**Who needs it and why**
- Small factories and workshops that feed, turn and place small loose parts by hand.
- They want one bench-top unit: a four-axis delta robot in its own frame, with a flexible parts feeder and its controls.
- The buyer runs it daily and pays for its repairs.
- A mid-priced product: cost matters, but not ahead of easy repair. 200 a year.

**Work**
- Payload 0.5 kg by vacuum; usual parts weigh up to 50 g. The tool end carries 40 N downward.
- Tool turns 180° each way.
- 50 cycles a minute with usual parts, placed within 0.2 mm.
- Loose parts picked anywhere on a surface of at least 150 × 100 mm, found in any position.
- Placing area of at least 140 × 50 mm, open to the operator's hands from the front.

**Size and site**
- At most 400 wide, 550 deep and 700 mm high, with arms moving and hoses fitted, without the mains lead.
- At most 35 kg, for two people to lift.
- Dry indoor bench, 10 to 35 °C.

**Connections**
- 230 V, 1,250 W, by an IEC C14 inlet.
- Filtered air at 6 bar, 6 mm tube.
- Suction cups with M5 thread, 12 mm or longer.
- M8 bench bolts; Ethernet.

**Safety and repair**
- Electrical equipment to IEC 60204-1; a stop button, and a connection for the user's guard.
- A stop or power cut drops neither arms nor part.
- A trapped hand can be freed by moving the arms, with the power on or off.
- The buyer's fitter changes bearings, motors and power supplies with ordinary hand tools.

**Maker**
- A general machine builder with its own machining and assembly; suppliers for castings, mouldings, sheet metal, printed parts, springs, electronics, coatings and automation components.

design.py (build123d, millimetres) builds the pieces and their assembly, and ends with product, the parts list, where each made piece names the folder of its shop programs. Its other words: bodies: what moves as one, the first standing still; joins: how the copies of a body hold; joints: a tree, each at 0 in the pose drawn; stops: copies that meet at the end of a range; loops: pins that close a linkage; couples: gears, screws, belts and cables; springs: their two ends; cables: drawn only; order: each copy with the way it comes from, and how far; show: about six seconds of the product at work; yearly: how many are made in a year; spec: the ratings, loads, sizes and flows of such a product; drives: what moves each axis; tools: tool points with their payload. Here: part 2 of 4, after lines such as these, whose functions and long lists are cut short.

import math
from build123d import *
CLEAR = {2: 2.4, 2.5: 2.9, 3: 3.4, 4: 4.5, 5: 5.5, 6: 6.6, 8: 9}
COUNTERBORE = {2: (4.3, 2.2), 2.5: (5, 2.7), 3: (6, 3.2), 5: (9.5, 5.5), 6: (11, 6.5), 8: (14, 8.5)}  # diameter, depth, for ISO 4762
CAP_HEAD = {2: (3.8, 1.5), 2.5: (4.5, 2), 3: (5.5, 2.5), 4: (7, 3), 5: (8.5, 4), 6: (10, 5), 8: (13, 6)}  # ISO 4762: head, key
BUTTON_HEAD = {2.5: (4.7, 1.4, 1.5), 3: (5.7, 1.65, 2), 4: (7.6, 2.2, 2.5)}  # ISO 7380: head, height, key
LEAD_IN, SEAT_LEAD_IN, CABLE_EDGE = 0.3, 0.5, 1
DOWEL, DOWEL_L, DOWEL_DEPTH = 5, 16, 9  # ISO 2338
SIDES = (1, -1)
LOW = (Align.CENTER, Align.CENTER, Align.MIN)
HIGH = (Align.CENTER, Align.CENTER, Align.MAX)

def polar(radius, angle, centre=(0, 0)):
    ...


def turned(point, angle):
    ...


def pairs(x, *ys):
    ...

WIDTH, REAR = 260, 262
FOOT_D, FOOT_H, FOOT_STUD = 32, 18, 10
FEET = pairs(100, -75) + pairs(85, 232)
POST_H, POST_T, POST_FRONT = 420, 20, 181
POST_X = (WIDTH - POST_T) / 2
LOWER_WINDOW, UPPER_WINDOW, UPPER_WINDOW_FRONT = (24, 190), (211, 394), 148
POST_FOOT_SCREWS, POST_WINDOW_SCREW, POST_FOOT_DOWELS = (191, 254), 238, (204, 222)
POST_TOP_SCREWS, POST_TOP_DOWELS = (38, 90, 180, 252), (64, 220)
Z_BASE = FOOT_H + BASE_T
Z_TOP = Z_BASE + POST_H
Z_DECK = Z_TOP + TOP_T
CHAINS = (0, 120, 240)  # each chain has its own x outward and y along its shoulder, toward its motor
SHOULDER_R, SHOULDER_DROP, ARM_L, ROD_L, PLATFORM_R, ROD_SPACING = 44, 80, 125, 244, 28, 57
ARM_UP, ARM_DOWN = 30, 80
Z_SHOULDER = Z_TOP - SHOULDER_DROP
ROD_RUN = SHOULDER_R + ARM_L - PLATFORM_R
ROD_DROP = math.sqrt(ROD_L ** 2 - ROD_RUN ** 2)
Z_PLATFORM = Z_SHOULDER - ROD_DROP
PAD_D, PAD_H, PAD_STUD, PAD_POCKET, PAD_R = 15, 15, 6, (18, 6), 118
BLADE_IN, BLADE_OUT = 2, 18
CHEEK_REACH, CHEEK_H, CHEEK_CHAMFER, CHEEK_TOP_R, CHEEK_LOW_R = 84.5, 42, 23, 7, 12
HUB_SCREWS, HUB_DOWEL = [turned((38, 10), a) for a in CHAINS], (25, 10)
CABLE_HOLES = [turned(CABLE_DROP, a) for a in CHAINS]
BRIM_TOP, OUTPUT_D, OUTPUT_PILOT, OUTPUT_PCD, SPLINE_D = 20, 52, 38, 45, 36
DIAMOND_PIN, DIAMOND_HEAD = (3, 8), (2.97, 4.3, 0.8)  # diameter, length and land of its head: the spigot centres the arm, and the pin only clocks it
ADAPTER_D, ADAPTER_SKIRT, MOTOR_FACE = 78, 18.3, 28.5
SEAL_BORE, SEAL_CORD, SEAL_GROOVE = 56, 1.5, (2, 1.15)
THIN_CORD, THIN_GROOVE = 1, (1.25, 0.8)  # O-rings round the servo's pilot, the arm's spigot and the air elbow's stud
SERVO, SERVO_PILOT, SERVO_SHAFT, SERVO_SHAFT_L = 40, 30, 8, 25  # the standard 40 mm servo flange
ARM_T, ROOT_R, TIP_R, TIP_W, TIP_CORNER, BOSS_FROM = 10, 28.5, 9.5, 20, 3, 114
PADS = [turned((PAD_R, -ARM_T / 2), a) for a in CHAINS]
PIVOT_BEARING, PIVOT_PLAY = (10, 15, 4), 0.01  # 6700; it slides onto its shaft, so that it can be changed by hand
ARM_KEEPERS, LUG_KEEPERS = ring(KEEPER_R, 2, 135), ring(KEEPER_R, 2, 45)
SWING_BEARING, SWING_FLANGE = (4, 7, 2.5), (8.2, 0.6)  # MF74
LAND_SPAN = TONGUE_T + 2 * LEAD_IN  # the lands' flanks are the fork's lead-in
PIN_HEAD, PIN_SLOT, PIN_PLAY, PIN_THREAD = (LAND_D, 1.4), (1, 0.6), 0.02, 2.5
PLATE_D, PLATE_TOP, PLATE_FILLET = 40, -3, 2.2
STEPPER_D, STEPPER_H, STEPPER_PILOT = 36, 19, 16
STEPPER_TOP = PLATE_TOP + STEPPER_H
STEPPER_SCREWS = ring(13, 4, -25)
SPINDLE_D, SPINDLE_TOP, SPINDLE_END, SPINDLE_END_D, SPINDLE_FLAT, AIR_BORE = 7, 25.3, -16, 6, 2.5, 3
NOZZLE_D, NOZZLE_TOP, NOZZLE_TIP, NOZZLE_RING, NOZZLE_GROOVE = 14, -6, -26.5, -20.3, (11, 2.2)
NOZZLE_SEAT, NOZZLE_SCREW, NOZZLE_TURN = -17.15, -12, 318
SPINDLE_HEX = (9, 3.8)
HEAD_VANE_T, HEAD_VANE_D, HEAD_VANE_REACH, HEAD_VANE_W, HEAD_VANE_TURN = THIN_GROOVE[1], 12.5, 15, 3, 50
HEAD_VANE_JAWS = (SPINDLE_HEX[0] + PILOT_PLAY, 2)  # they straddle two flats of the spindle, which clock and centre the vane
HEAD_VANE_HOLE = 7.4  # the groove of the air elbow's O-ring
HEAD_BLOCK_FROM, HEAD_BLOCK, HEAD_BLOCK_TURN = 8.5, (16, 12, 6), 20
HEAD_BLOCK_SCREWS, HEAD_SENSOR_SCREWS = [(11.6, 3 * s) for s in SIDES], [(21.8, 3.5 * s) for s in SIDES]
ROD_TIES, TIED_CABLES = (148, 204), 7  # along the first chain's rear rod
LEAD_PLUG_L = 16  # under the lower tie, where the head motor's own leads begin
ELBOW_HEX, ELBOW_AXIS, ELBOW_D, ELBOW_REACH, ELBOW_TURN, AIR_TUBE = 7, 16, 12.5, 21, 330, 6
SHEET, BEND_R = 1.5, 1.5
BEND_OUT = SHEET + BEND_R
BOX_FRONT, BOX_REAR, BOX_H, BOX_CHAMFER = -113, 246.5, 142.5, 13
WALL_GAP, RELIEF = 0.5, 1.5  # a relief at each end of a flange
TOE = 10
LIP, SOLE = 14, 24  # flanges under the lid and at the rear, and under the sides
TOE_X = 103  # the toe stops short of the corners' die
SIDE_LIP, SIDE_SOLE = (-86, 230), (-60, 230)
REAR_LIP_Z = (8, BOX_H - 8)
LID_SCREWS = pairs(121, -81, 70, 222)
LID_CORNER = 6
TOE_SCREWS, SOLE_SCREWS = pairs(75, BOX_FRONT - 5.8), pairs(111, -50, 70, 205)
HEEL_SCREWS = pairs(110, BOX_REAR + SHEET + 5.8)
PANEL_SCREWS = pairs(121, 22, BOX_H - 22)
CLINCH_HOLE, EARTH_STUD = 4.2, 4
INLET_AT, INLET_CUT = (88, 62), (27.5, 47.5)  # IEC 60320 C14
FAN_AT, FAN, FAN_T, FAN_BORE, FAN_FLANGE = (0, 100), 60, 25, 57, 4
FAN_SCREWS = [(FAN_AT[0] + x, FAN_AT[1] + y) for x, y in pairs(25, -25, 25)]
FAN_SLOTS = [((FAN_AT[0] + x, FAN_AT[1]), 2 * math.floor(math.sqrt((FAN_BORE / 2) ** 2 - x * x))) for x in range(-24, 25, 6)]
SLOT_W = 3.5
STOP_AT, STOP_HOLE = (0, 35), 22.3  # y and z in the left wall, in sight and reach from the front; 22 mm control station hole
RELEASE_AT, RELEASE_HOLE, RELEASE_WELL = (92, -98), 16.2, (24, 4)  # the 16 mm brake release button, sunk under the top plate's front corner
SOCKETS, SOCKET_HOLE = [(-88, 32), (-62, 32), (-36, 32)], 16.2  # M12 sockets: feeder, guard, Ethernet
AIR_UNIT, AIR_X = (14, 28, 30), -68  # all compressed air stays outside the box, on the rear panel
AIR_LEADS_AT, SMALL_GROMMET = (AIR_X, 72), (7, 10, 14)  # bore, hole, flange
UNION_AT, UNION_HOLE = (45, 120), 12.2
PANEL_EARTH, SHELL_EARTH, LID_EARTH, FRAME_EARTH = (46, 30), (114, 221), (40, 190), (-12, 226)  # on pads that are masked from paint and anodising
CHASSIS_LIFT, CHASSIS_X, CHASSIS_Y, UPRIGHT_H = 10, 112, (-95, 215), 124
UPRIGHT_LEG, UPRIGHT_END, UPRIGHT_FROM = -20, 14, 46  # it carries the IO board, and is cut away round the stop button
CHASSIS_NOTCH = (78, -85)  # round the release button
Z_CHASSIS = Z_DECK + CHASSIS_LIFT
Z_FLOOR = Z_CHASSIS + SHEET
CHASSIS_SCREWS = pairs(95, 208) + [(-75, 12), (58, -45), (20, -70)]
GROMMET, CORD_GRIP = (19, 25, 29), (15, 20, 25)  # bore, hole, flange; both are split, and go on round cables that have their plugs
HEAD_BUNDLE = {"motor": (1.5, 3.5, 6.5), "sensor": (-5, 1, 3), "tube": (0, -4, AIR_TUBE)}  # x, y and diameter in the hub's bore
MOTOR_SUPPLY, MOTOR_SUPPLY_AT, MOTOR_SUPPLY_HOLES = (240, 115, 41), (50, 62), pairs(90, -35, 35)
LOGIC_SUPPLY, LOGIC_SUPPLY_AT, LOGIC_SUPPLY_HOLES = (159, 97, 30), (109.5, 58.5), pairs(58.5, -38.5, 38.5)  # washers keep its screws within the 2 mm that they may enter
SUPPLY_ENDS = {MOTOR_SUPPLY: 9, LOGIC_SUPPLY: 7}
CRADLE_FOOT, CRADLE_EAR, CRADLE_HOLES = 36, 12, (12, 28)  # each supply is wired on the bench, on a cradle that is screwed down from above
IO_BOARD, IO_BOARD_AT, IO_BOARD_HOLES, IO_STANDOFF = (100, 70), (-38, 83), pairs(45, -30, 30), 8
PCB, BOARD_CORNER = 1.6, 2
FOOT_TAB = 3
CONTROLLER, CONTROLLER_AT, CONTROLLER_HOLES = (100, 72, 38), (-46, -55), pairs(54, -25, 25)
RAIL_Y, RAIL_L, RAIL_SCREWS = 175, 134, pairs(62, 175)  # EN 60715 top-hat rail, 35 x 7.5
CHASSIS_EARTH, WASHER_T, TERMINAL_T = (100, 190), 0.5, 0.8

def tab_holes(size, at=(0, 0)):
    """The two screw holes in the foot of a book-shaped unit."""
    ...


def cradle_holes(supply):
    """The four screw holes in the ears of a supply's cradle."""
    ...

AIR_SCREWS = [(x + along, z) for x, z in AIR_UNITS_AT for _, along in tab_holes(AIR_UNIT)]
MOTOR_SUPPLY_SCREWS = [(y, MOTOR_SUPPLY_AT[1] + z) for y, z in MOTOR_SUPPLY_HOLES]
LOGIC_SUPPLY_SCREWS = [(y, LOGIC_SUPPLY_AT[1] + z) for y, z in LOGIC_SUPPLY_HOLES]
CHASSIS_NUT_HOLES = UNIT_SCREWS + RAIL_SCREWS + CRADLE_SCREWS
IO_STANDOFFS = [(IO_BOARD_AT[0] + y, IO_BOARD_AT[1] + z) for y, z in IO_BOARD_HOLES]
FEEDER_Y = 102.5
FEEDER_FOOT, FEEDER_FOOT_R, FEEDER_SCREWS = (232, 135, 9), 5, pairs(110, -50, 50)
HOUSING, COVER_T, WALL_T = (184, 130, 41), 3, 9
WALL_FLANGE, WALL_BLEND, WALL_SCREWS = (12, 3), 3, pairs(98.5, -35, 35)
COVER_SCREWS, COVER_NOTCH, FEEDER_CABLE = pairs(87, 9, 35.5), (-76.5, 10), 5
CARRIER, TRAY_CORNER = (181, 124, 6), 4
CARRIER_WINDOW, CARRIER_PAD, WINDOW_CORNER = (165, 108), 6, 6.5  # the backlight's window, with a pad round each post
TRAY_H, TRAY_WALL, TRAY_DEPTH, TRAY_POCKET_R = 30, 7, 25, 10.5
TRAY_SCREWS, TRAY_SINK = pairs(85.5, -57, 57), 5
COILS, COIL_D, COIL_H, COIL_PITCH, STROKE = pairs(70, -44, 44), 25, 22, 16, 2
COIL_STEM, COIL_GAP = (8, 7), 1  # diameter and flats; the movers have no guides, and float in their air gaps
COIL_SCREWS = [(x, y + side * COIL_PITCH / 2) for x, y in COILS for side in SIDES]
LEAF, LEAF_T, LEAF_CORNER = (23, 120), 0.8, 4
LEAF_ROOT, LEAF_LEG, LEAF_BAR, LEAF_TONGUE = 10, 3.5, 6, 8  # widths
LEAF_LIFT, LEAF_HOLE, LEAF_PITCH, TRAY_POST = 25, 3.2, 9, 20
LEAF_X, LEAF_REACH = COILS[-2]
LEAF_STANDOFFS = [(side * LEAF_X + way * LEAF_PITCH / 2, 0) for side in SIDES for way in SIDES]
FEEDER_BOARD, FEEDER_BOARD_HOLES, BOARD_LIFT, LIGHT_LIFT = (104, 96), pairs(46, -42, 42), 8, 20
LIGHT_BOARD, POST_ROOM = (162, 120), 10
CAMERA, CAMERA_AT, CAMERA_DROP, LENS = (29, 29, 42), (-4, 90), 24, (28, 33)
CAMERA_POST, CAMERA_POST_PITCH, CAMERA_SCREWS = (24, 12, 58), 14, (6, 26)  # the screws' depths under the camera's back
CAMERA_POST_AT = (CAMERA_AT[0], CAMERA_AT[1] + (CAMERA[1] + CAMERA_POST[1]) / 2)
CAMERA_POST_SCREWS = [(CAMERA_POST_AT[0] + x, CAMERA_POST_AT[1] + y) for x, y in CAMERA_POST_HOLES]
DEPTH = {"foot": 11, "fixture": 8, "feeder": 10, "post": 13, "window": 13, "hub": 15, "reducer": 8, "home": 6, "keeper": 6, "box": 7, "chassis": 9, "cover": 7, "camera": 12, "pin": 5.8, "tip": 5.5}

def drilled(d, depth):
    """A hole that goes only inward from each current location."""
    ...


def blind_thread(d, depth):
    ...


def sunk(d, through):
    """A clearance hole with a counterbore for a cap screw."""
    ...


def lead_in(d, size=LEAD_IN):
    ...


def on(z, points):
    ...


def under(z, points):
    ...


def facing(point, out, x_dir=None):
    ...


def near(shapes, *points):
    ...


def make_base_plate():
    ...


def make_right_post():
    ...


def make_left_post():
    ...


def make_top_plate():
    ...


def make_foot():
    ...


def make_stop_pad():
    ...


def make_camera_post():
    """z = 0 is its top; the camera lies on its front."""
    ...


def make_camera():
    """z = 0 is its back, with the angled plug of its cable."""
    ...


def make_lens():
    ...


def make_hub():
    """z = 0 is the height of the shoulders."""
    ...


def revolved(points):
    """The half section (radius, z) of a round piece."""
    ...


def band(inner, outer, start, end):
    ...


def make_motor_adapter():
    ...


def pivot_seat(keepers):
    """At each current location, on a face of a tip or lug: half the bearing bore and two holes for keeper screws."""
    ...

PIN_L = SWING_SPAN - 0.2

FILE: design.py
def pin_section():
    r, (head, high) = (SWING_BEARING[0] - PIN_PLAY) / 2, PIN_HEAD
    return [(0, -PIN_L), (r - 0.15, -PIN_L), (r, LEAD_IN - PIN_L), (r, 0), (head / 2, 0), (head / 2, high - LEAD_IN), (head / 2 - LEAD_IN, high), (0, high)]


def make_swing_pin():
    section = revolved(pin_section())
    with BuildPart() as pin:
        revolve(section)
        with under(-PIN_L, [(0, 0)]):
            blind_thread(PIN_THREAD, DEPTH["pin"])
        with Locations((0, 0, PIN_HEAD[1])):
            Box(2 * PIN_HEAD[0], *PIN_SLOT, align=HIGH, mode=Mode.SUBTRACT)
    return pin.part


def ring_wall(bore, outside):
    return min(0.65, 0.15 * (outside - bore))


def ball_ring(bore, outside, width, play=0):
    """A bearing's balls, as one ring; they keep its inner and outer ring together."""
    with BuildSketch(Plane.XZ) as section:
        with Locations((bore / 2 + ring_wall(bore, outside) + 0.25, width / 2)):
            Circle(0.5 + play)
    return section.sketch


def make_inner_ring(bore, outside, width):
    section, track = band(bore, bore + 2 * ring_wall(bore, outside), 0, width), ball_ring(bore, outside, width, 0.02)
    with BuildPart() as inner:
        revolve(section)
        revolve(track, mode=Mode.SUBTRACT)
    return inner.part


def make_outer_ring(bore, outside, width):
    """With its balls and shields, which stand back from the faces."""
    wall, out = ring_wall(bore, outside) + 0.05, outside / 2
    r, rim = bore / 2 + wall, out - wall
    section = revolved([(r, 0.2), (rim, 0.2), (rim, 0), (out - 0.15, 0), (out, 0.15), (out, width - 0.15), (out - 0.15, width), (rim, width), (rim, width - 0.2), (r, width - 0.2)])
    balls = ball_ring(bore, outside, width)
    with BuildPart() as outer:
        revolve(section)
        revolve(balls)
    return outer.part


def make_swing_outer_ring():
    (_, outside, width), (flange_d, flange_t) = SWING_BEARING, SWING_FLANGE
    plain, rim = make_outer_ring(*SWING_BEARING), band(outside - 0.6, flange_d, width - flange_t, width)
    with BuildPart() as outer:
        add(plain)
        revolve(rim)
    return outer.part


# ================================================================ platform and head
def lug_outline():
    """A lug seen along its axis, which is the origin; x points outward."""
    with BuildSketch() as side:
        Rectangle(2 * TIP_R, 2 * TIP_R)
        fillet(near(side.vertices(), (TIP_R, TIP_R)), TIP_CORNER)
        fillet(near(side.vertices(), (TIP_R, -TIP_R), (-TIP_R, TIP_R)), TIP_R - 0.5)
    return side.sketch


def plate_outline():
    with BuildSketch() as plan:
        Circle(PLATE_D / 2)
        with PolarLocations(0, len(CHAINS)):
            Rectangle(PLATFORM_R - TIP_R + 2, TIP_W, align=(Align.MIN, Align.CENTER))
        fillet([v for v in plan.vertices() if abs(v.center().length - PLATE_D / 2) < 0.01], PLATE_FILLET)
    return plan.sketch


def make_platform():
    plate, lug = plate_outline(), lug_outline()
    with BuildPart() as platform:
        extrude(Pos(0, 0, -TIP_R) * plate, TIP_R + PLATE_TOP)
        for a in CHAINS:
            extrude(Rot(0, 0, a) * facing((PLATFORM_R, 0, 0), (0, -1, 0), (1, 0, 0)) * lug, TIP_W / 2, both=True)
        for a in CHAINS:
            for side in SIDES:
                with Locations(Rot(0, 0, a) * facing((PLATFORM_R, -side * TIP_W / 2, 0), (0, -side, 0), (1, 0, 0))):
                    pivot_seat([(x, side * y) for x, y in LUG_KEEPERS])
        with Locations((0, 0, PLATE_TOP)):
            drilled(STEPPER_PILOT, TIP_R)
            lead_in(STEPPER_PILOT)
        with on(PLATE_TOP, STEPPER_SCREWS):
            drilled(2, TIP_R)
    return platform.part


BLOCK_THREADS = [turned(p, HEAD_BLOCK_TURN) for p in HEAD_BLOCK_SCREWS]


def make_head_stator():
    with BuildPart() as stator:
        with Locations((0, 0, PLATE_TOP)):
            Cylinder(STEPPER_D / 2, STEPPER_H, align=LOW)
            chamfer(stator.edges().filter_by(GeomType.CIRCLE), 0.6)
            Cylinder(STEPPER_PILOT / 2 - 0.01, 1.5, align=HIGH)
        Hole(SPINDLE_D / 2 + 0.02)
        with Locations((0, 0, STEPPER_TOP - 4.5)):
            drilled(17.4, STEPPER_H - 8)  # room for the rotor, between its two ball bearings
        with on(STEPPER_TOP, STEPPER_SCREWS):
            drilled(CLEAR[2], STEPPER_H)
        with on(STEPPER_TOP, BLOCK_THREADS):
            drilled(2, 5.5)
    return stator.part


def make_head_rotor():
    r, a, b, end = SPINDLE_D / 2, PLATE_TOP + 3.53, STEPPER_TOP - 4.53, SPINDLE_END_D / 2 - 0.01
    section = revolved([(0, SPINDLE_END), (end - 0.2, SPINDLE_END), (end, SPINDLE_END + 0.2), (end, NOZZLE_TOP), (r, NOZZLE_TOP), (r, a), (8.5, a), (8.5, b), (r, b), (r, SPINDLE_TOP), (0, SPINDLE_TOP)])
    with BuildPart() as rotor:
        revolve(section)
        with BuildSketch(Plane.XY.offset(SPINDLE_TOP)):
            RegularPolygon(SPINDLE_HEX[0] / 2, 6, major_radius=False, rotation=HEAD_VANE_TURN)
        extrude(amount=-SPINDLE_HEX[1])
        Hole(AIR_BORE / 2)
        with Locations((0, 0, SPINDLE_TOP)):
            drilled(5, 6)  # M5 air port
        with Locations(Rot(0, 0, NOZZLE_TURN) * Pos(SPINDLE_FLAT + 1, 0, NOZZLE_SCREW)):
            Box(2, SPINDLE_D, 4, mode=Mode.SUBTRACT)
    return rotor.part


def nozzle_section():
    r, (root, wide), c = NOZZLE_D / 2, NOZZLE_GROOVE, 0.5
    low, high = NOZZLE_RING - wide / 2, NOZZLE_RING + wide / 2
    return [(0, NOZZLE_TIP), (r - c, NOZZLE_TIP), (r, NOZZLE_TIP + c), (r, low), (root / 2, low), (root / 2, high), (r, high), (r, NOZZLE_TOP - c), (r - c, NOZZLE_TOP), (0, NOZZLE_TOP)]


def make_nozzle_holder():
    section = revolved(nozzle_section())
    with BuildPart() as holder:
        revolve(section)
        Hole(AIR_BORE / 2)
        with Locations((0, 0, NOZZLE_TOP)):
            drilled(SPINDLE_END_D, NOZZLE_TOP - NOZZLE_SEAT)
            lead_in(SPINDLE_END_D)
        with under(NOZZLE_TIP, [(0, 0)]):
            blind_thread(5, DEPTH["tip"])  # M5, for suction cups and tips
        with Locations(facing((NOZZLE_D / 2, 0, NOZZLE_SCREW), (1, 0, 0))):
            drilled(3, NOZZLE_D / 2)
    return holder.part


def head_vane_outline():
    with BuildSketch() as shape:
        Circle(HEAD_VANE_D / 2)
        Rectangle(HEAD_VANE_REACH, HEAD_VANE_W, align=(Align.MIN, Align.CENTER))
        fillet([v for v in shape.vertices() if 0 < v.X < HEAD_VANE_D and abs(v.Y) > 1], 1.6)
        fillet(shape.vertices().group_by(Axis.X)[-1], 0.6)
        Circle(HEAD_VANE_HOLE / 2, mode=Mode.SUBTRACT)
    return shape.sketch


def head_vane_jaws():
    with BuildSketch() as jaws:
        Circle(HEAD_VANE_D / 2)
        Rectangle(HEAD_VANE_D, HEAD_VANE_JAWS[0], mode=Mode.SUBTRACT)
    return jaws.sketch


def make_head_vane():
    outline, jaws = head_vane_outline(), head_vane_jaws()
    with BuildPart() as vane:
        extrude(outline, HEAD_VANE_T)
        extrude(jaws, -HEAD_VANE_JAWS[1])
    return vane.part


def sensor_block_outline():
    with BuildSketch() as plan:
        with Locations((HEAD_BLOCK_FROM + HEAD_BLOCK[0] / 2, 0)):
            RectangleRounded(HEAD_BLOCK[0], HEAD_BLOCK[1], 1)
    return plan.sketch


def make_sensor_block():
    outline = sensor_block_outline()
    with BuildPart() as block:
        extrude(outline, HEAD_BLOCK[2])
        with on(HEAD_BLOCK[2], HEAD_BLOCK_SCREWS):
            sunk(2, HEAD_BLOCK[2])
        with on(HEAD_BLOCK[2], HEAD_SENSOR_SCREWS):
            drilled(2, HEAD_BLOCK[2])
    return block.part


def make_head_sensor():
    edge = (Align.MIN, Align.CENTER, Align.MIN)
    with BuildPart() as sensor:
        with Locations((19, 0, 0)):
            Box(5.5, HEAD_BLOCK[1], 2, align=edge)
        with Locations((12.5, 0, 0)):
            Box(7, 5, 7.5, align=edge)
        with Locations((12.5, 0, 2.3)):
            Box(3.5, 5, 2.8, align=edge, mode=Mode.SUBTRACT)
        with Locations((14, 0, 7.5)):
            Box(5.5, 7, 6, align=edge)  # its plug
        with on(2, HEAD_SENSOR_SCREWS):
            drilled(CLEAR[2], 2)
    return sensor.part


def make_elbow_stud():
    stem = revolved([(0, ELBOW_HEX), (2.5, ELBOW_HEX), (2.5, ELBOW_HEX + 2), (3.5, ELBOW_HEX + 2), (3.5, ELBOW_HEX + 4), (0, ELBOW_HEX + 4)])
    with BuildPart() as stud:
        with BuildSketch():
            RegularPolygon(4, 6, major_radius=False, rotation=20)
        extrude(amount=ELBOW_HEX)
        revolve(stem)
        Cylinder(2.5, 4.5, align=HIGH)
        Hole(1.25)
    return stud.part


def make_elbow_body():
    seat = revolved([(0, ELBOW_HEX), (2.53, ELBOW_HEX), (2.53, ELBOW_HEX + 1.97), (3.53, ELBOW_HEX + 1.97), (3.53, ELBOW_HEX + 4.03), (1.25, ELBOW_HEX + 4.03), (1.25, ELBOW_AXIS + 1), (0, ELBOW_AXIS + 1)])
    with BuildPart() as body:
        with Locations((0, 0, ELBOW_HEX + 0.2)):
            Cylinder(ELBOW_D / 2 + 0.3, ELBOW_AXIS + ELBOW_D / 2 + 0.4 - ELBOW_HEX, align=LOW)
        fillet(body.edges().sort_by(Axis.Z)[-1], 4)
        with Locations(facing((ELBOW_REACH - 3, 0, ELBOW_AXIS), (1, 0, 0))):
            Cylinder(ELBOW_D / 2, ELBOW_REACH - 3, align=HIGH)
            drilled(AIR_TUBE + 2, 4)
            drilled(AIR_TUBE, 13)
            drilled(2.4, ELBOW_REACH - 3)
        revolve(seat, mode=Mode.SUBTRACT)
    return body.part


def make_elbow_collar():
    with BuildPart() as collar:
        with Locations(facing((ELBOW_REACH, 0, ELBOW_AXIS), (1, 0, 0))):
            Cylinder(AIR_TUBE / 2 + 2.5, 1.6, align=HIGH)
            Cylinder(AIR_TUBE / 2 + 1, 6.5, align=HIGH)
            Hole(AIR_TUBE / 2)
    return collar.part


def make_lead_plug():
    with BuildPart() as plug:
        Cylinder(TIED_CABLES / 2, LEAD_PLUG_L)
        chamfer(plug.edges().filter_by(GeomType.CIRCLE), 0.5)
    return plug.part


def make_cable_tie(*circles):
    """Drawn tight round circles (x, y, diameter), given anticlockwise, with its head toward -y."""
    corners = []
    for (x0, y0, d0), (x1, y1, d1) in zip(circles, circles[1:] + circles[:1]):
        lean = math.degrees(math.acos((d0 - d1) / 2 / math.hypot(x1 - x0, y1 - y0)))
        heading = math.degrees(math.atan2(y1 - y0, x1 - x0))
        corners += [polar(d0 / 2, heading - lean, (x0, y0)), polar(d1 / 2, heading - lean, (x1, y1))]
    with BuildSketch() as bundle:
        for x, y, d in circles:
            with Locations((x, y)):
                Circle(d / 2)
        Polygon(*corners, align=None)
    strap, (x0, y0, d0) = offset(bundle.sketch, 1) - bundle.sketch, circles[0]
    with BuildPart() as tie:
        extrude(strap, 1.25, both=True)
        with Locations((x0, y0 - d0 / 2 - 2.3, 0)):
            Box(4.5, 3.6, 4.5)
    return tie.part


# ================================================================ control box
def flange(leg, length, outward=False):
    """A square bend and its leg. The wall's outer face is x = 0 with the wall on its +x side, above z = BEND_OUT; the leg lies on z = 0; the bend runs along y."""
    way, face = (-1, SHEET) if outward else (1, 0)
    centre, reach = face + way * BEND_OUT, way * leg
    with BuildPart() as bent:
        with BuildSketch(Plane.XZ):
            with BuildLine():
                RadiusArc((face, BEND_OUT), (centre, 0), -way * BEND_OUT)
                Polyline((centre, 0), (reach, 0), (reach, SHEET), (centre, SHEET))
                RadiusArc((centre, SHEET), (face + way * SHEET, BEND_OUT), way * BEND_R)
                Line((face + way * SHEET, BEND_OUT), (face, BEND_OUT))
            make_face()
        extrude(amount=length / 2, both=True)
    return bent.part


def wall_plan(inset):
    """The box's plan, inset from its outer face; it runs on past the rear."""
    x, front, cut = WIDTH / 2 - inset, BOX_FRONT + inset, BOX_CHAMFER - inset * (2 - math.sqrt(2))
    with BuildSketch() as plan:
        Polygon((-x, REAR), (-x, front + cut), (cut - x, front), (x - cut, front), (x, front + cut), (x, REAR), align=None)
        fillet([v for v in plan.vertices() if v.Y < 0], BEND_OUT - inset)
    return plan.sketch


def make_shell():
    wall = wall_plan(0) - wall_plan(SHEET)
    edges = [(facing((0, BOX_FRONT, 0), (0, 0, 1), (0, 1, 0)), TOE, 2 * TOE_X, True)]
    for side in SIDES:
        for z, up, leg, (start, end) in ((0, 1, SOLE, SIDE_SOLE), (BOX_H, -1, LIP, SIDE_LIP)):
            edges.append((facing((side * WIDTH / 2, (start + end) / 2, z), (0, 0, up), (-side, 0, 0)), leg, end - start, False))
    flanges = [place * flange(leg, long, outward) for place, leg, long, outward in edges]
    flanges += [facing((side * WIDTH / 2, BOX_REAR, BOX_H / 2), (0, -1, 0), (-side, 0, 0)) * flange(LIP, REAR_LIP_Z[1] - REAR_LIP_Z[0]) for side in SIDES]
    with BuildPart() as shell:
        extrude(Pos(0, 0, WALL_GAP) * wall, BOX_H - 2 * WALL_GAP)
        with Locations((0, BOX_REAR - BEND_OUT, 0)):
            Box(2 * WIDTH, WIDTH, 2 * BOX_H, align=(Align.CENTER, Align.MIN, Align.MIN), mode=Mode.SUBTRACT)
        for place, _, long, _ in edges:
            with Locations(place):
                Box(4 * SHEET, long + RELIEF, BEND_OUT, align=LOW, mode=Mode.SUBTRACT)
                with Locations(*[(0, end * (long + RELIEF) / 2, 0) for end in SIDES]):
                    Box(4 * SHEET, RELIEF, BEND_OUT + 1, align=LOW, mode=Mode.SUBTRACT)
        add(flanges)
        with on(SHEET, TOE_SCREWS + SOLE_SCREWS):
            drilled(CLEAR[3], SHEET)
        with on(SHEET, [SHELL_EARTH]):
            drilled(EARTH_STUD, SHEET)
        with on(BOX_H, LID_SCREWS):
            drilled(CLINCH_HOLE, SHEET)
        with Locations(*[facing((x, BOX_REAR, z), (0, 1, 0)) for x, z in PANEL_SCREWS]):
            drilled(CLINCH_HOLE, SHEET)
        with Locations(facing((-WIDTH / 2, *STOP_AT), (-1, 0, 0))):
            drilled(STOP_HOLE, SHEET)
    return shell.part


def lid_outline():
    rear = BOX_REAR + SHEET
    with BuildSketch() as plan:
        with Locations((0, (BOX_FRONT + rear) / 2)):
            Rectangle(WIDTH, rear - BOX_FRONT)
        chamfer(plan.vertices().group_by(Axis.Y)[0], BOX_CHAMFER)
        chamfer(plan.vertices().group_by(Axis.Y)[-1], LID_CORNER)
        fillet(plan.vertices(), BEND_OUT)
        with Locations(*LID_SCREWS):
            Circle(CLEAR[3] / 2, mode=Mode.SUBTRACT)
    return plan.sketch


def make_lid():
    outline = lid_outline()
    with BuildPart() as lid:
        extrude(outline, SHEET)
        with on(SHEET, [LID_EARTH]):
            drilled(EARTH_STUD, SHEET)
    return lid.part


def panel_openings():
    with BuildSketch() as cuts:
        with Locations(INLET_AT):
            RectangleRounded(*INLET_CUT, 1)
        for d, points in ((SMALL_GROMMET[1], [AIR_LEADS_AT]), (SOCKET_HOLE, SOCKETS), (UNION_HOLE, [UNION_AT]), (CLEAR[3], PANEL_SCREWS), (CLEAR[4], FAN_SCREWS)):
            with Locations(*points):
                Circle(d / 2)
        for at, length in FAN_SLOTS:
            with Locations(at):
                SlotOverall(length, SLOT_W, rotation=90)
    return cuts.sketch


def make_rear_panel():
    """x and y are the frame's x and z; the outer face is z = 0 and the box lies toward +z."""
    openings = panel_openings()
    heel = facing((0, 0, 0), (0, 1, 0), (0, 0, 1)) * flange(TOE, WIDTH, outward=True)
    with BuildPart() as panel:
        with Locations((0, BEND_OUT, 0)):
            Box(WIDTH, BOX_H - WALL_GAP - BEND_OUT, SHEET, align=(Align.CENTER, Align.MIN, Align.MIN))
        add(heel)
        extrude(openings, SHEET, mode=Mode.SUBTRACT)
        for d, points in ((CLINCH_HOLE, AIR_SCREWS), (EARTH_STUD, [PANEL_EARTH])):
            with on(SHEET, points):
                drilled(d, SHEET)
        with Locations(*[facing((x, SHEET, BOX_REAR + SHEET - y), (0, 1, 0)) for x, y in HEEL_SCREWS]):
            drilled(CLEAR[3], SHEET)
    return panel.part


def make_chassis():
    front, rear = CHASSIS_Y
    leg = facing((-CHASSIS_X, (front + UPRIGHT_LEG) / 2, 0), (1, 0, 0), (0, 0, 1)) * flange(UPRIGHT_H, UPRIGHT_LEG - front)
    with BuildPart() as chassis:
        with Locations((0, front, 0)):
            Box(2 * (CHASSIS_X - BEND_OUT), rear - front, SHEET, align=(Align.CENTER, Align.MIN, Align.MIN))
        with Locations(CHASSIS_NOTCH):
            Box(CHASSIS_X, CHASSIS_X, SHEET, align=(Align.MIN, Align.MAX, Align.MIN), mode=Mode.SUBTRACT)
        add(leg)
        with Locations((-CHASSIS_X, UPRIGHT_LEG, UPRIGHT_FROM)):
            Box(SHEET, UPRIGHT_END - UPRIGHT_LEG, UPRIGHT_H - UPRIGHT_FROM, align=Align.MIN)
        for d, points in ((CLEAR[4], CHASSIS_SCREWS), (GROMMET[1], CABLE_HOLES), (CORD_GRIP[1], [(0, 0)]), (CLINCH_HOLE, CHASSIS_NUT_HOLES), (EARTH_STUD, [CHASSIS_EARTH])):
            with on(SHEET, points):
                drilled(d, SHEET)
        with Locations(*[facing((-CHASSIS_X, y, z), (-1, 0, 0)) for y, z in IO_STANDOFFS]):
            drilled(CLINCH_HOLE, SHEET)
    return chassis.part


def cradle_size(supply, at):
    """Length and height."""
    return supply[0] + 2 * CRADLE_EAR, at[1] + supply[1] / 2


def make_cradle(supply, at, screws, thread):
    """An angle: its back is x = 0, and its foot lies on z = 0."""
    length, high = cradle_size(supply, at)
    foot = flange(CRADLE_FOOT, length)
    with BuildPart() as cradle:
        with Locations((0, 0, BEND_OUT)):
            Box(SHEET, length, high - BEND_OUT, align=(Align.MIN, Align.CENTER, Align.MIN))
        add(foot)
        with on(SHEET, cradle_holes(supply)):
            drilled(CLEAR[3], SHEET)
        with Locations(*[facing((0, y, z), (-1, 0, 0)) for y, z in screws]):
            drilled(CLEAR[thread], SHEET)
    return cradle.part


def make_motor_supply_cradle():
    return make_cradle(MOTOR_SUPPLY, MOTOR_SUPPLY_AT, MOTOR_SUPPLY_SCREWS, 4)


def make_logic_supply_cradle():
    return make_cradle(LOGIC_SUPPLY, LOGIC_SUPPLY_AT, LOGIC_SUPPLY_SCREWS, 3)


def make_board(size, holes, posts=()):
    with BuildPart() as board:
        with BuildSketch():
            RectangleRounded(*size, BOARD_CORNER)
            with Locations(*holes):
                Circle(1.6, mode=Mode.SUBTRACT)
            for post in posts:
                with Locations(post):
                    Circle(POST_ROOM / 2, mode=Mode.SUBTRACT)
        extrude(amount=PCB)
    return board.part


def make_io_board():
    return make_board(IO_BOARD, IO_BOARD_HOLES)


def supply_terminal(size, k):
    """Terminal k of an enclosed supply: L, N, earth, those for minus, and last those for plus."""
    ends = SUPPLY_ENDS[size]
    return size[0] / 2 - 8, (k % ends - (ends - 1) / 2) * 9.5, size[2] - 12


def make_supply(size, holes, thread):
    (length, width, height), ends = size, SUPPLY_ENDS[size]
    with BuildPart() as supply:
        Box(length, width, 1.5, align=LOW)
        with Locations((-8.5, 0, 0)):
            Box(length - 17, width, height, align=LOW)
        with Locations((length / 2 - 9.5, 0, 0)):
            Box(15, 9.5 * ends + 1.5, height - 14, align=LOW)
            with GridLocations(0, 9.5, 1, ends + 1):
                Box(15, 1.5, height - 8, align=LOW)
        with Locations(*[supply_terminal(size, k) for k in range(ends)]):
            Cylinder(3, 2, align=HIGH)
        with Locations((-8.5, 0, height)):
            with GridLocations(12, width / 2.4, int(length / 15), 2):
                Box(4, width / 3, 2, mode=Mode.SUBTRACT)
        with under(0, holes):
            drilled(thread, thread + 1)
    return supply.part


PLUG_H = 8
DRIVE_PLUGS = {"supply": 36, "motor": -33, "encoder": -19, "stop": 22, "bus out": -5, "bus in": 8}
STEPPER_PLUGS = {"supply": 24, "motor": -24, "bus in": 0}
CONTROLLER_PLUGS = {"supply": (-35, 24), "io": (-35, -10), "bus out": (30, 24), "lan": (-12, 24), "camera": (9, 24)}


def book_unit(size):
    """The case of a unit that stands on a foot with two screw tabs."""
    Box(size[0], size[1] + 20, FOOT_TAB, align=LOW)
    Box(*size, align=LOW)
    with on(FOOT_TAB, tab_holes(size)):
        drilled(CLEAR[3], FOOT_TAB)


def make_drive(size, plugs):
    with BuildPart() as drive:
        book_unit(size)
        with on(size[2], [(0, y) for y in plugs.values()]):
            Box(14, 10, PLUG_H, align=LOW)
        with Locations(*[(size[0] / 2, y, size[2] / 2) for y in range(8 - size[1] // 2, size[1] // 2 - 4, 8)]):
            Box(6, 4, size[2] - 16, mode=Mode.SUBTRACT)  # cooling fins
    return drive.part

def make_controller():
    with BuildPart() as controller:
        Box(CONTROLLER[0] + 16, CONTROLLER[1], FOOT_TAB, align=LOW)
        Box(*CONTROLLER, align=LOW)
        with on(CONTROLLER[2], [(10, y) for y in range(-30, 11, 8)]):
            Box(64, 4, 10, mode=Mode.SUBTRACT)
        with on(CONTROLLER[2], CONTROLLER_PLUGS.values()):
            Box(15, 13, PLUG_H, align=LOW)
        with on(FOOT_TAB, CONTROLLER_HOLES):
            drilled(CLEAR[3], FOOT_TAB)
    return controller.part


AIR_PORT = 8


def make_air_unit(cap):
    """A valve, ejector or filter with two push-in ports on top, and between them its coil plug, silencer or switch plug."""
    with BuildPart() as unit:
        book_unit(AIR_UNIT)
        with on(AIR_UNIT[2], [(0, side * AIR_PORT) for side in SIDES]):
            Cylinder(5, PLUG_H, align=LOW)
        with on(AIR_UNIT[2], [(0, 0)]):
            Box(10, 4, cap, align=LOW)
        with on(AIR_UNIT[2] + PLUG_H, [(0, side * AIR_PORT) for side in SIDES]):
            drilled(AIR_TUBE, 14)
        with Locations(facing((0, 0, AIR_UNIT[2] - 5), (0, 1, 0))):
            Cylinder(1.5, 2 * AIR_PORT, mode=Mode.SUBTRACT)
    return unit.part


def make_rail():
    half = [(13.5, 0), (13.5, 6.5), (17.5, 6.5), (17.5, 7.5), (12.5, 7.5), (12.5, 1)]
    with BuildPart() as rail:
        with BuildSketch(Plane.YZ):
            Polygon(*half, *[(-y, z) for y, z in half[::-1]], align=None)
        extrude(amount=RAIL_L / 2, both=True)
        with on(1, [(x, 0) for x, _ in RAIL_SCREWS]):
            drilled(CLEAR[3], 1)
    return rail.part


RAIL_FOOT, SHOULDER_STEP = 3, 18


def make_rail_unit(size):
    """A module with a spring clip for the rail, and a row of terminals on each shoulder."""
    wide, long, high = size
    half = [(16.9, RAIL_FOOT + 2), (19, RAIL_FOOT), (long / 2, RAIL_FOOT), (long / 2, high - SHOULDER_STEP), (long / 4, high - SHOULDER_STEP), (long / 4, high)]
    clip = [(17.5, 7.5), (17.5, 6.5), (16.9, 6.5)]
    with BuildPart() as unit:
        with BuildSketch(Plane.YZ):
            Polygon(*clip, *half, *[(-y, z) for y, z in (clip + half)[::-1]], align=None)
        extrude(amount=wide / 2, both=True)
    return unit.part


def make_grommet(size):
    bore, hole, rim = (d / 2 for d in size)
    section = revolved([(bore, -SHEET - 2), (rim, -SHEET - 2), (rim, -SHEET), (hole, -SHEET), (hole, 0), (rim, 0), (rim, 2), (bore, 2)])
    with BuildPart() as grommet:
        revolve(section)
        fillet([e for z in (0, -1) for e in grommet.edges().filter_by(GeomType.CIRCLE).group_by(Axis.Z)[z]], 0.7)
    return grommet.part


def make_cord_grip():
    """It takes the pull of the head's moving cables."""
    grommet = make_grommet(CORD_GRIP)
    with BuildPart() as grip:
        add(grommet)
        with Locations((0, 0, 2)):
            Cylinder(9, SHEET + 4, align=HIGH)
        for x, y, d in HEAD_BUNDLE.values():
            with Locations((x, y, 0)):
                Hole(d / 2)
    return grip.part


INLET_TABS = {"live": (-4, 10.5), "neutral": (4, 10.5), "earth": (0, -11.5)}


def make_inlet():
    with BuildPart() as inlet:
        with BuildSketch():
            RectangleRounded(31, 51.5, 2)
        extrude(amount=3)
        with BuildSketch():
            RectangleRounded(INLET_CUT[0] - 0.4, INLET_CUT[1] - 0.4, 2.3)
        extrude(amount=-24)
        with BuildSketch(Plane.XY.offset(3)):
            with Locations((0, -13.5)):
                Polygon((-12.3, -8.3), (12.3, -8.3), (12.3, 3.3), (7.3, 8.3), (-7.3, 8.3), (-12.3, 3.3), align=None)
        extrude(amount=-16.5, mode=Mode.SUBTRACT)
        with on(-13.5, [(-7, -15.5), (7, -15.5), (0, -11.5)]):
            Box(2, 4, 15, align=LOW)
        with on(-24, INLET_TABS.values()):
            Box(0.8, 4.8, 8, align=HIGH)
        with Locations(Location((0, 14, 3), (0, 9, 0))):
            Box(17.6, 12.6, 5)  # rocker
        with Locations((0, 0.3, 3)):
            Box(23, 7, 1)  # fuse drawer
        with BuildSketch(Plane.XZ):
            for side in SIDES:
                x = side * INLET_CUT[0] / 2
                Polygon(*[(x - side * 0.5, -SHEET - 0.05), (x + side * 0.7, -SHEET - 0.05), (x - side * 0.5, -SHEET - 7)][::-side], align=None)
        extrude(amount=4, both=True)
    return inlet.part


def make_fan():
    with BuildPart() as fan:
        with BuildSketch():
            Circle(FAN / 2 - 0.2)
            Circle(FAN_BORE / 2, mode=Mode.SUBTRACT)
            Circle(15.5)
        extrude(amount=FAN_T)
        with BuildSketch(Plane.XY, Plane.XY.offset(FAN_T - FAN_FLANGE)):
            RectangleRounded(FAN, FAN, 4)
            Circle(FAN_BORE / 2, mode=Mode.SUBTRACT)
        extrude(amount=FAN_FLANGE)
        with Locations((0, 0, 1.5)):
            with PolarLocations(22, 3, 30):
                Box(15, 3.5, 3)
        with Locations(*[Rot(0, 0, 360 * k / 7) * Location((20.5, 0, 14), (40, 0, 0)) for k in range(7)]):
            Box(13, 18, 1)
        with under(0, [(x - FAN_AT[0], y - FAN_AT[1]) for x, y in FAN_SCREWS]):
            drilled(4.3, FAN_T)
    return fan.part


def make_stop_body():
    section = revolved([(0, -15), (11, -15), (11, 0), (14.7, 0), (14.7, 11), (8, 11), (8, 20), (0, 20)])
    with BuildPart() as body:
        revolve(section)
        with on(-15, [(0, 0)]):
            Cylinder(9, 4, align=HIGH)
    return body.part


def make_stop_contacts():
    """Two blocks that open; they clip on after the nut."""
    with BuildPart() as contacts:
        with on(-19, [(0, 0)]):
            Box(20, 38, 28, align=HIGH)
    return contacts.part


def make_stop_head():
    with BuildPart() as head:
        with on(20, [(0, 0)]):
            Cylinder(15, 19, align=LOW)
        fillet(head.edges().sort_by(Axis.Z)[-1], 7)
    return head.part


RELEASE_DEPTH, RELEASE_TABS = 33, pairs(4, 0)


def make_release_body():
    section = revolved([(0, -26), (7, -26), (7, -15), (8, -15), (8, 0), (9, 0), (9, 1.2), (8.2, 2), (6.1, 2), (6.1, -0.5), (0, -0.5)])
    with BuildPart() as body:
        revolve(section)
        with on(-RELEASE_DEPTH, RELEASE_TABS):
            Box(0.5, 2.8, 8, align=LOW)
    return body.part


def make_release_head():
    with BuildPart() as head:
        with on(-0.5, [(0, 0)]):
            Cylinder(6, 2.8, align=LOW)
        fillet(head.edges().sort_by(Axis.Z)[-1], 0.25)
    return head.part


def make_panel_nut(thread, flats, high):
    with BuildPart() as nut:
        with BuildSketch():
            RegularPolygon(flats / 2, 6, major_radius=False)
            Circle(thread / 2, mode=Mode.SUBTRACT)
        extrude(amount=high)
    return nut.part


def make_socket():
    with BuildPart() as socket:
        with BuildSketch():
            RegularPolygon(9.5, 6, major_radius=False)
        extrude(amount=4)
        Cylinder(8, 15, align=HIGH)
        with Locations((0, 0, 4)):
            drilled(12, 9)
        with Locations((0, 0, -5)):
            Cylinder(4.2, 8, align=LOW)
    return socket.part


def make_feeder_plug():
    with BuildPart() as plug:
        with Locations((0, 0, 4)):
            Cylinder(6, 8.5, align=HIGH)
            drilled(8.6, 8.5)
            Cylinder(7.3, 24, align=LOW)
        with Locations(facing((0, 0, 21), (0, -1, 0))):
            Cylinder(5.5, 20, align=LOW)
    return plug.part


def make_union():
    with BuildPart() as union:
        with BuildSketch():
            RegularPolygon(8.5, 6, major_radius=False)
        extrude(amount=5)
        Cylinder(6, 20, align=HIGH)
        Cylinder(5, 10, align=LOW)
        Hole(AIR_TUBE / 2)
    return union.part


def make_ring_terminal():
    with BuildPart() as terminal:
        Cylinder(4, TERMINAL_T, align=LOW)
        with Locations((0, 6, 0)):
            Box(4, 8, TERMINAL_T, align=LOW)
        with Locations(facing((0, 9, 2.2), (0, 1, 0))):
            Cylinder(2.2, 8, align=LOW)
        Hole(2.15)
    return terminal.part


# ================================================================ feeder
def plate_sketch(size, corner):
    with BuildSketch() as plan:
        RectangleRounded(size[0], size[1], corner)
    return plan.sketch


def make_feeder_foot():
    plan, thick = plate_sketch(FEEDER_FOOT, FEEDER_FOOT_R), FEEDER_FOOT[2]
    with BuildPart() as foot:
        extrude(plan, thick)
        with on(thick, FEEDER_SCREWS):
            drilled(CLEAR[5], thick)
        with on(thick, WALL_SCREWS + FEEDER_BOARD_HOLES + LEAF_STANDOFFS):
            drilled(3, thick)
        with under(0, COIL_SCREWS):
            sunk(3, thick)
    return foot.part


WALL_L = HOUSING[1] - 2 * COVER_T


def make_feeder_wall():
    out, high = HOUSING[0] / 2, HOUSING[2]
    with BuildPart() as wall:
        with BuildSketch(Plane.XZ) as section:
            Polygon((out - WALL_T, 0), (out + WALL_FLANGE[0], 0), (out + WALL_FLANGE[0], WALL_FLANGE[1]), (out, WALL_FLANGE[1]), (out, high), (out - WALL_T, high), align=None)
            fillet(near(section.vertices(), (out, WALL_FLANGE[1])), WALL_BLEND)
        extrude(amount=WALL_L / 2, both=True)
        with on(WALL_FLANGE[1], [p for p in WALL_SCREWS if p[0] > 0]):
            drilled(CLEAR[3], WALL_FLANGE[1])
        with Locations(*[facing((x, end * WALL_L / 2, z), (0, end, 0)) for x, z in COVER_SCREWS if x > 0 for end in SIDES]):
            blind_thread(3, DEPTH["cover"])
    return wall.part


def cover_outline():
    with BuildSketch() as face:
        Rectangle(HOUSING[0], HOUSING[2], align=(Align.CENTER, Align.MIN))
        with Locations((COVER_NOTCH[0], 0)):
            RectangleRounded(COVER_NOTCH[1], 2 * COVER_NOTCH[1], 2, mode=Mode.SUBTRACT)
        with Locations(*COVER_SCREWS):
            Circle(CLEAR[3] / 2, mode=Mode.SUBTRACT)
    return face.sketch


def make_feeder_cover():
    outline = cover_outline()
    with BuildPart() as cover:
        extrude(outline, COVER_T)
    return cover.part


def make_feeder_grommet():
    notch = COVER_NOTCH[1]
    with BuildPart() as grommet:
        with BuildSketch():
            RectangleRounded(notch, 2 * notch, 2)
        extrude(amount=COVER_T)
        with Locations((0, 0, -1), (0, 0, COVER_T + 1)):
            Box(notch + 2, 2 * notch + 2, 2)
        split(bisect_by=Plane.XZ, keep=Keep.BOTTOM)
        with Locations((0, notch / 2, 0)):
            Hole(FEEDER_CABLE / 2)
    return grommet.part


def carrier_window():
    with BuildSketch() as window:
        Rectangle(CARRIER_WINDOW[0], 2 * (LEAF_REACH - CARRIER_PAD))
        Rectangle(2 * (LEAF_X - CARRIER_PAD), CARRIER_WINDOW[1])
        fillet(window.vertices(), WINDOW_CORNER)
    return window.sketch


def make_carrier():
    plan, window, thick = plate_sketch(CARRIER, TRAY_CORNER), carrier_window(), CARRIER[2]
    with BuildPart() as carrier:
        extrude(plan, thick)
        extrude(window, thick, mode=Mode.SUBTRACT)
        with on(thick, COILS):
            sunk(3, thick)
        with on(thick, TRAY_SCREWS):
            drilled(3, thick)
    return carrier.part


def tray_pocket():
    return plate_sketch([v - 2 * TRAY_WALL for v in CARRIER[:2]], TRAY_POCKET_R)


def make_tray():
    plan, pocket = plate_sketch(CARRIER, TRAY_CORNER), tray_pocket()
    with BuildPart() as tray:
        extrude(plan, TRAY_H)
        extrude(Pos(0, 0, TRAY_H) * pocket, -TRAY_DEPTH, mode=Mode.SUBTRACT)
        with on(TRAY_H, TRAY_SCREWS):
            drilled(CLEAR[3], TRAY_H)
            drilled(COUNTERBORE[3][0], TRAY_SINK)
    return tray.part


BOBBIN_D, BOBBIN, STEM_THREAD = 19, (9, 18), 7


def make_coil_case():
    room = band(0, BOBBIN_D + 2 * COIL_GAP, BOBBIN[0] - STROKE, BOBBIN[1] + STROKE)
    with BuildPart() as case:
        Cylinder(COIL_D / 2, COIL_H, align=LOW)
        revolve(room, mode=Mode.SUBTRACT)
        with on(COIL_H, [(0, 0)]):
            drilled(COIL_STEM[0] + 2 * COIL_GAP, COIL_H - BOBBIN[1])
        with under(0, [(0, side * COIL_PITCH / 2) for side in SIDES]):
            drilled(3, 6)
    return case.part


def make_coil_mover():
    bobbin, (stem, flats) = band(0, BOBBIN_D, *BOBBIN), COIL_STEM
    with BuildPart() as mover:
        revolve(bobbin)
        with on(LEAF_LIFT, [(0, 0)]):
            Cylinder(stem / 2, LEAF_LIFT - BOBBIN[1], align=HIGH)
            drilled(3, STEM_THREAD)
        with on(LEAF_LIFT, pairs((stem + flats) / 2, 0)):
            Box(stem, stem, LEAF_LIFT - COIL_H + STROKE, align=HIGH, mode=Mode.SUBTRACT)  # for a spanner
    return mover.part


def leaf_window():
    wide = LEAF[0] - 2 * LEAF_LEG
    slot = (wide - LEAF_TONGUE) / 2
    inner, outer = (LEAF_ROOT + wide) / 2, (LEAF[1] - slot) / 2 - LEAF_BAR  # the centres of its round ends
    with BuildSketch() as window:
        with Locations((0, inner)):
            Circle(wide / 2)
            Rectangle(wide, outer - inner, align=(Align.CENTER, Align.MIN))
        with Locations(*pairs((wide - slot) / 2, outer)):
            Circle(slot / 2)
        SlotCenterPoint((0, outer), (0, LEAF_REACH), LEAF_TONGUE, mode=Mode.SUBTRACT)
    return window.sketch


def leaf_outline():
    window = leaf_window()
    with BuildSketch() as leaf:
        RectangleRounded(*LEAF, LEAF_CORNER)
        with PolarLocations(0, 2):
            add(window, mode=Mode.SUBTRACT)
        with Locations(*pairs(LEAF_PITCH / 2, 0), (0, LEAF_REACH), (0, -LEAF_REACH)):
            Circle(LEAF_HOLE / 2, mode=Mode.SUBTRACT)
    return leaf.sketch


def make_tray_spring():
    outline = leaf_outline()
    with BuildPart() as spring:
        extrude(outline, LEAF_T)
    return spring.part


def make_feeder_board():
    return make_board(FEEDER_BOARD, FEEDER_BOARD_HOLES)


def make_light_board():
    return make_board(LIGHT_BOARD, FEEDER_BOARD_HOLES, COILS)


# ================================================================ standard parts
def shank(d, length):
    Cylinder(d / 2, length - 0.12 * d, align=HIGH)
    with Locations((0, 0, -length)):
        Cone(0.38 * d, d / 2, 0.12 * d, align=LOW)


def make_cap_screw(d, length):
    head, key = CAP_HEAD[d]
    with BuildPart() as screw:
        Cylinder(head / 2, d, align=LOW)
        chamfer(screw.edges().sort_by(Axis.Z)[-1], 0.08 * d)
        shank(d, length)
        with BuildSketch(Plane.XY.offset(d)):
            RegularPolygon(key / 2, 6, major_radius=False)
        extrude(amount=-0.55 * d, mode=Mode.SUBTRACT)
    return screw.part


def make_button_screw(d, length):
    head, high, key = BUTTON_HEAD[d]
    with BuildPart() as screw:
        with BuildSketch(Plane.XZ):
            with BuildLine():
                Polyline((0.22 * head, high), (0, high), (0, 0), (head / 2, 0), (head / 2, 0.15 * high))
                RadiusArc((head / 2, 0.15 * high), (0.22 * head, high), -0.55 * head)
            make_face()
        revolve()
        shank(d, length)
        with BuildSketch(Plane.XY.offset(high)):
            RegularPolygon(key / 2, 6, major_radius=False)
        extrude(amount=-0.7 * high, mode=Mode.SUBTRACT)
    return screw.part


def make_set_screw(d, length):
    with BuildPart() as screw:
        shank(d, length)
        with BuildSketch():
            RegularPolygon(d / 4, 6, major_radius=False)
        extrude(amount=-d / 2, mode=Mode.SUBTRACT)
    return screw.part


def make_dowel(d, length):
    with BuildPart() as pin:
        Cylinder(d / 2, length, align=LOW)
        chamfer(pin.edges().filter_by(GeomType.CIRCLE), d / 10)
    return pin.part


def make_diamond_pin():
    """Its head stands on z = 0, and is relieved toward +x and -x."""
    (d, length), (head, high, land) = DIAMOND_PIN, DIAMOND_HEAD
    blank, flank = make_dowel(d, length), math.tan(math.radians(30))
    apex = math.sqrt(head ** 2 - land ** 2) / 2 + land / 2 / flank
    with BuildSketch() as diamond:
        Polygon((apex * flank, 0), (0, apex), (-apex * flank, 0), (0, -apex), align=None)
        Circle(head / 2, mode=Mode.INTERSECT)
    with BuildPart() as pin:
        add(blank)
        with BuildSketch():
            Circle(d)
            add(diamond.sketch, mode=Mode.SUBTRACT)
        extrude(amount=high, mode=Mode.SUBTRACT)
    return pin.part


def make_spring_pin(d, length):
    with BuildPart() as pin:
        Cylinder(d / 2, length, align=LOW)
        chamfer(pin.edges().filter_by(GeomType.CIRCLE), d / 10)
        Hole(0.3 * d)
        Box(d, d / 10, length, align=(Align.MIN, Align.CENTER, Align.MIN), mode=Mode.SUBTRACT)
    return pin.part


def make_toothed_washer():
    with BuildPart() as washer:
        with BuildSketch():
            Circle(4)
            Circle(2.15, mode=Mode.SUBTRACT)
            with PolarLocations(4, 10):
                Rectangle(2, 0.7, mode=Mode.SUBTRACT)
        extrude(amount=WASHER_T)
    return washer.part


def make_washer(bore, outside, thick):
    section = band(bore, outside, 0, thick)
    with BuildPart() as washer:
        revolve(section)
    return washer.part


def make_o_ring(bore, cord):
    with BuildPart() as seal:
        Torus((bore + cord) / 2, cord / 2)
    return seal.part


def make_standoff(d, length, stud, flats):
    with BuildPart() as standoff:
        with BuildSketch():
            RegularPolygon(flats / 2, 6, major_radius=False)
        extrude(amount=length)
        shank(d, stud)
        with on(length, [(0, 0)]):
            drilled(d, min(length - 1.5, 8))
    return standoff.part


def make_clinch_nut():
    with BuildPart() as nut:
        Cylinder(3.15, 1.5, align=LOW)
        Cylinder(CLINCH_HOLE / 2, 0.9, align=HIGH)
        Hole(1.5)
    return nut.part


def make_clinch_standoff():
    section = band(3, CLINCH_HOLE, 0, IO_STANDOFF)
    with BuildPart() as standoff:
        revolve(section)
    return standoff.part


def make_stud():
    with BuildPart() as stud:
        Cylinder(EARTH_STUD / 2, 12, align=LOW)
        chamfer(stud.edges().sort_by(Axis.Z)[-1], 0.45)
    return stud.part


# ================================================================ places
def hanging(x, y, drop):
    """A point of the cable loop under the hub."""
    return x, y, Z_SHOULDER - CHEEK_H - drop


UP, DOWN = (0, 0, 1), (0, 0, -1)
CHAIN_AT = [Rot(0, 0, a) for a in CHAINS]
DRIVE_AT = [c * facing((SHOULDER_R, 0, Z_SHOULDER), (0, 1, 0), (-1, 0, 0)) for c in CHAIN_AT]
ARM_AT = [c * facing((SHOULDER_R, 0, Z_SHOULDER), (0, -1, 0), (1, 0, 0)) for c in CHAIN_AT]
HOME_AT = [a * Pos(0, 0, -BLADE_IN) * Rot(0, 0, ARM_UP) for a in ARM_AT]
ROD_WAY, PIN_WAY = Vector(-ROD_RUN, 0, -ROD_DROP) / ROD_L, Vector(ROD_DROP, 0, -ROD_RUN) / ROD_L
PIVOTS = (Vector(SHOULDER_R + ARM_L, 0, Z_SHOULDER), Vector(PLATFORM_R, 0, Z_PLATFORM))
SHAFT_AT = [c * facing(p, (0, 1, 0), PIN_WAY) for c in CHAIN_AT for p in PIVOTS]  # upper, lower
PIVOT_BEARING_AT = [s * Rot(turn, 0, 0) * Pos(0, 0, TIP_W / 2 - PIVOT_BEARING[2]) for s in SHAFT_AT for turn in (0, 180)]
KEEPER_AT = [c * facing(p + Vector(x, side * TIP_W / 2, z), (0, side, 0)) for c in CHAIN_AT for p, keepers in zip(PIVOTS, (ARM_KEEPERS, LUG_KEEPERS)) for side in SIDES for x, z in keepers]
FORK_AT = [c * facing(p + Vector(0, side * ROD_SPACING / 2, 0), ROD_WAY * way, PIN_WAY) for c in CHAIN_AT for side in SIDES for p, way in zip(PIVOTS, SIDES)]  # rod a: upper, lower; rod b: upper, lower
SWING_BEARING_AT = [f * facing((side * LAND_SPAN / 2, 0, 0), (side, 0, 0)) for f in FORK_AT for side in SIDES]
HEAD_AT = Pos(0, 0, Z_PLATFORM)
SENSOR_BLOCK_AT = HEAD_AT * Pos(0, 0, STEPPER_TOP) * Rot(0, 0, HEAD_BLOCK_TURN)
ELBOW_AT = HEAD_AT * Pos(0, 0, SPINDLE_TOP + HEAD_VANE_T) * Rot(0, 0, ELBOW_TURN)
FEEDER_AT = Pos(0, FEEDER_Y, Z_BASE)
PANEL_AT = facing((0, BOX_REAR + SHEET, Z_DECK), (0, -1, 0), (1, 0, 0))
STOP_PLACE = facing((-WIDTH / 2, STOP_AT[0], Z_DECK + STOP_AT[1]), (-1, 0, 0), (0, 1, 0))
RELEASE_PLACE = facing((*RELEASE_AT, Z_TOP + RELEASE_WELL[1]), DOWN, (1, 0, 0))
CAMERA_PLACE, CAMERA_POST_PLACE = Pos(*CAMERA_AT, Z_TOP - CAMERA_DROP), Pos(*CAMERA_POST_AT, Z_TOP)
MOTOR_CRADLE_AT = facing((CHASSIS_X, MOTOR_SUPPLY_AT[0], Z_FLOOR), UP, (-1, 0, 0))
LOGIC_CRADLE_AT = facing((-CHASSIS_X, LOGIC_SUPPLY_AT[0], Z_FLOOR), UP, (1, 0, 0))
MOTOR_SUPPLY_PLACE = facing((CHASSIS_X - SHEET, MOTOR_SUPPLY_AT[0], Z_FLOOR + MOTOR_SUPPLY_AT[1]), (-1, 0, 0), (0, 1, 0))
LOGIC_SUPPLY_PLACE = facing((SHEET - CHASSIS_X, LOGIC_SUPPLY_AT[0], Z_FLOOR + LOGIC_SUPPLY_AT[1]), (1, 0, 0), (0, 1, 0))
IO_BOARD_PLACE = facing((IO_STANDOFF - CHASSIS_X, IO_BOARD_AT[0], Z_CHASSIS + IO_BOARD_AT[1]), (1, 0, 0), (0, 1, 0))
STUD_AT = [Pos(*CHASSIS_EARTH, Z_CHASSIS) * Rot(0, 0, 90), PANEL_AT * Pos(*PANEL_EARTH, 0), Pos(*SHELL_EARTH, Z_DECK) * Rot(0, 0, 90), Location((*LID_EARTH, Z_DECK + BOX_H + SHEET), (180, 0, 0))]
LUG_AT = [stud * Pos(0, 0, SHEET) for stud in STUD_AT] + [Pos(*FRAME_EARTH, Z_DECK) * Rot(0, 0, -90)]  # chassis, rear panel, shell, lid, top plate
ROD_TIE_AT = [FORK_AT[0] * Pos(0, 0, z) for z in ROD_TIES]
BUNDLE_TIE_AT = [Location(Plane(hanging(-4, -3, 10), x_dir=(0, -1, 0), z_dir=(-0.4, -0.25, -1))), Location(Plane(hanging(23, -66, 62), x_dir=(-0.4, -0.9, 0), z_dir=(0.9, -0.4, -0.2)))]
LOOP_TIE_AT = Location(Plane(hanging(78, -21, 42), x_dir=(-0.85, 0.5, 0), z_dir=(0.5, 0.85, 0.2))) * Rot(0, 0, 180)


def at(z, points, place=Location()):
    return [place * Pos(x, y, z) for x, y in points]


def below(z, points, place=Location()):
    return [place * Location((x, y, z), (180, 0, 0)) for x, y in points]


def outside(point, depth=0):
    """On the rear panel, facing out."""
    return PANEL_AT * Location((*point, depth), (0, 180, 0))


def air_unit_at(point):
    return outside(point) * Rot(0, 0, 90)


def backs(cradle, points):
    return [cradle * facing((0, y, z), (-1, 0, 0)) for y, z in points]


def placed(piece, places):
    return [place * piece for place in places]


def each(places, z, points):
    return [p for place in places for p in at(z, points, place)]


if __name__ == "__main__":
    assembly = Compound(children=[
        Pos(0, 0, FOOT_H) * make_base_plate(),  # Base plate-1
        *placed(make_foot(), at(FOOT_H, FEET)),  # Foot
        facing((POST_X - POST_T / 2, 0, Z_BASE), (1, 0, 0), (0, 1, 0)) * make_right_post(),  # Right post-1
        facing((-POST_X - POST_T / 2, 0, Z_BASE), (1, 0, 0), (0, 1, 0)) * make_left_post(),  # Left post-1
        Pos(0, 0, Z_TOP) * make_top_plate(),  # Top plate-1
        *placed(make_dowel(DOWEL, DOWEL_L), at(Z_BASE - DOWEL_L / 2, pairs(POST_X, *POST_FOOT_DOWELS)) + at(Z_TOP - DOWEL_L / 2, pairs(POST_X, *POST_TOP_DOWELS) + [HUB_DOWEL])),  # Frame dowel
        *placed(make_cap_screw(6, 20), below(FOOT_H + COUNTERBORE[6][1], pairs(POST_X, *POST_FOOT_SCREWS)) + at(Z_DECK - COUNTERBORE[6][1], pairs(POST_X, *POST_TOP_SCREWS))),  # Post screw
        *placed(make_cap_screw(6, 35), at(Z_BASE + LOWER_WINDOW[0], pairs(POST_X, POST_WINDOW_SCREW))),  # Window screw
        *placed(make_stop_pad(), at(Z_TOP + PAD_POCKET[1], PADS)),  # Stop pad
        RELEASE_PLACE * make_release_body(),  # Release button body-1
        RELEASE_PLACE * make_release_head(),  # Release button head-1
        Pos(*RELEASE_AT, Z_DECK) * make_panel_nut(16, 18, 3),  # Release button nut-1
        CAMERA_POST_PLACE * make_camera_post(),  # Camera post-1
        *placed(make_cap_screw(5, 20), at(Z_DECK - COUNTERBORE[5][1], CAMERA_POST_SCREWS)),  # Camera post screw
        CAMERA_PLACE * make_camera(),  # Camera-1
        CAMERA_PLACE * Pos(0, 0, -CAMERA[2]) * make_lens(),  # Lens-1
        *placed(make_cap_screw(3, 12), [CAMERA_POST_PLACE * facing((0, CAMERA_POST[1] / 2 - COUNTERBORE[3][1], -CAMERA_DROP - z), (0, 1, 0)) for z in CAMERA_SCREWS]),  # Camera screw
        Pos(0, 0, Z_SHOULDER) * make_hub(),  # Hub-1
        *placed(make_cap_screw(8, 20), at(Z_DECK - COUNTERBORE[8][1], HUB_SCREWS)),  # Hub screw
        *placed(make_motor_adapter(), DRIVE_AT),  # Motor adapter
        *placed(make_o_ring(SEAL_BORE, SEAL_CORD), each(DRIVE_AT, BRIM_TOP + SEAL_GROOVE[1] / 2, [(0, 0)])),  # Adapter seal
        *placed(make_o_ring(SERVO_PILOT, THIN_CORD), each(DRIVE_AT, MOTOR_FACE - THIN_GROOVE[1] / 2, [(0, 0)])),  # Servo seal
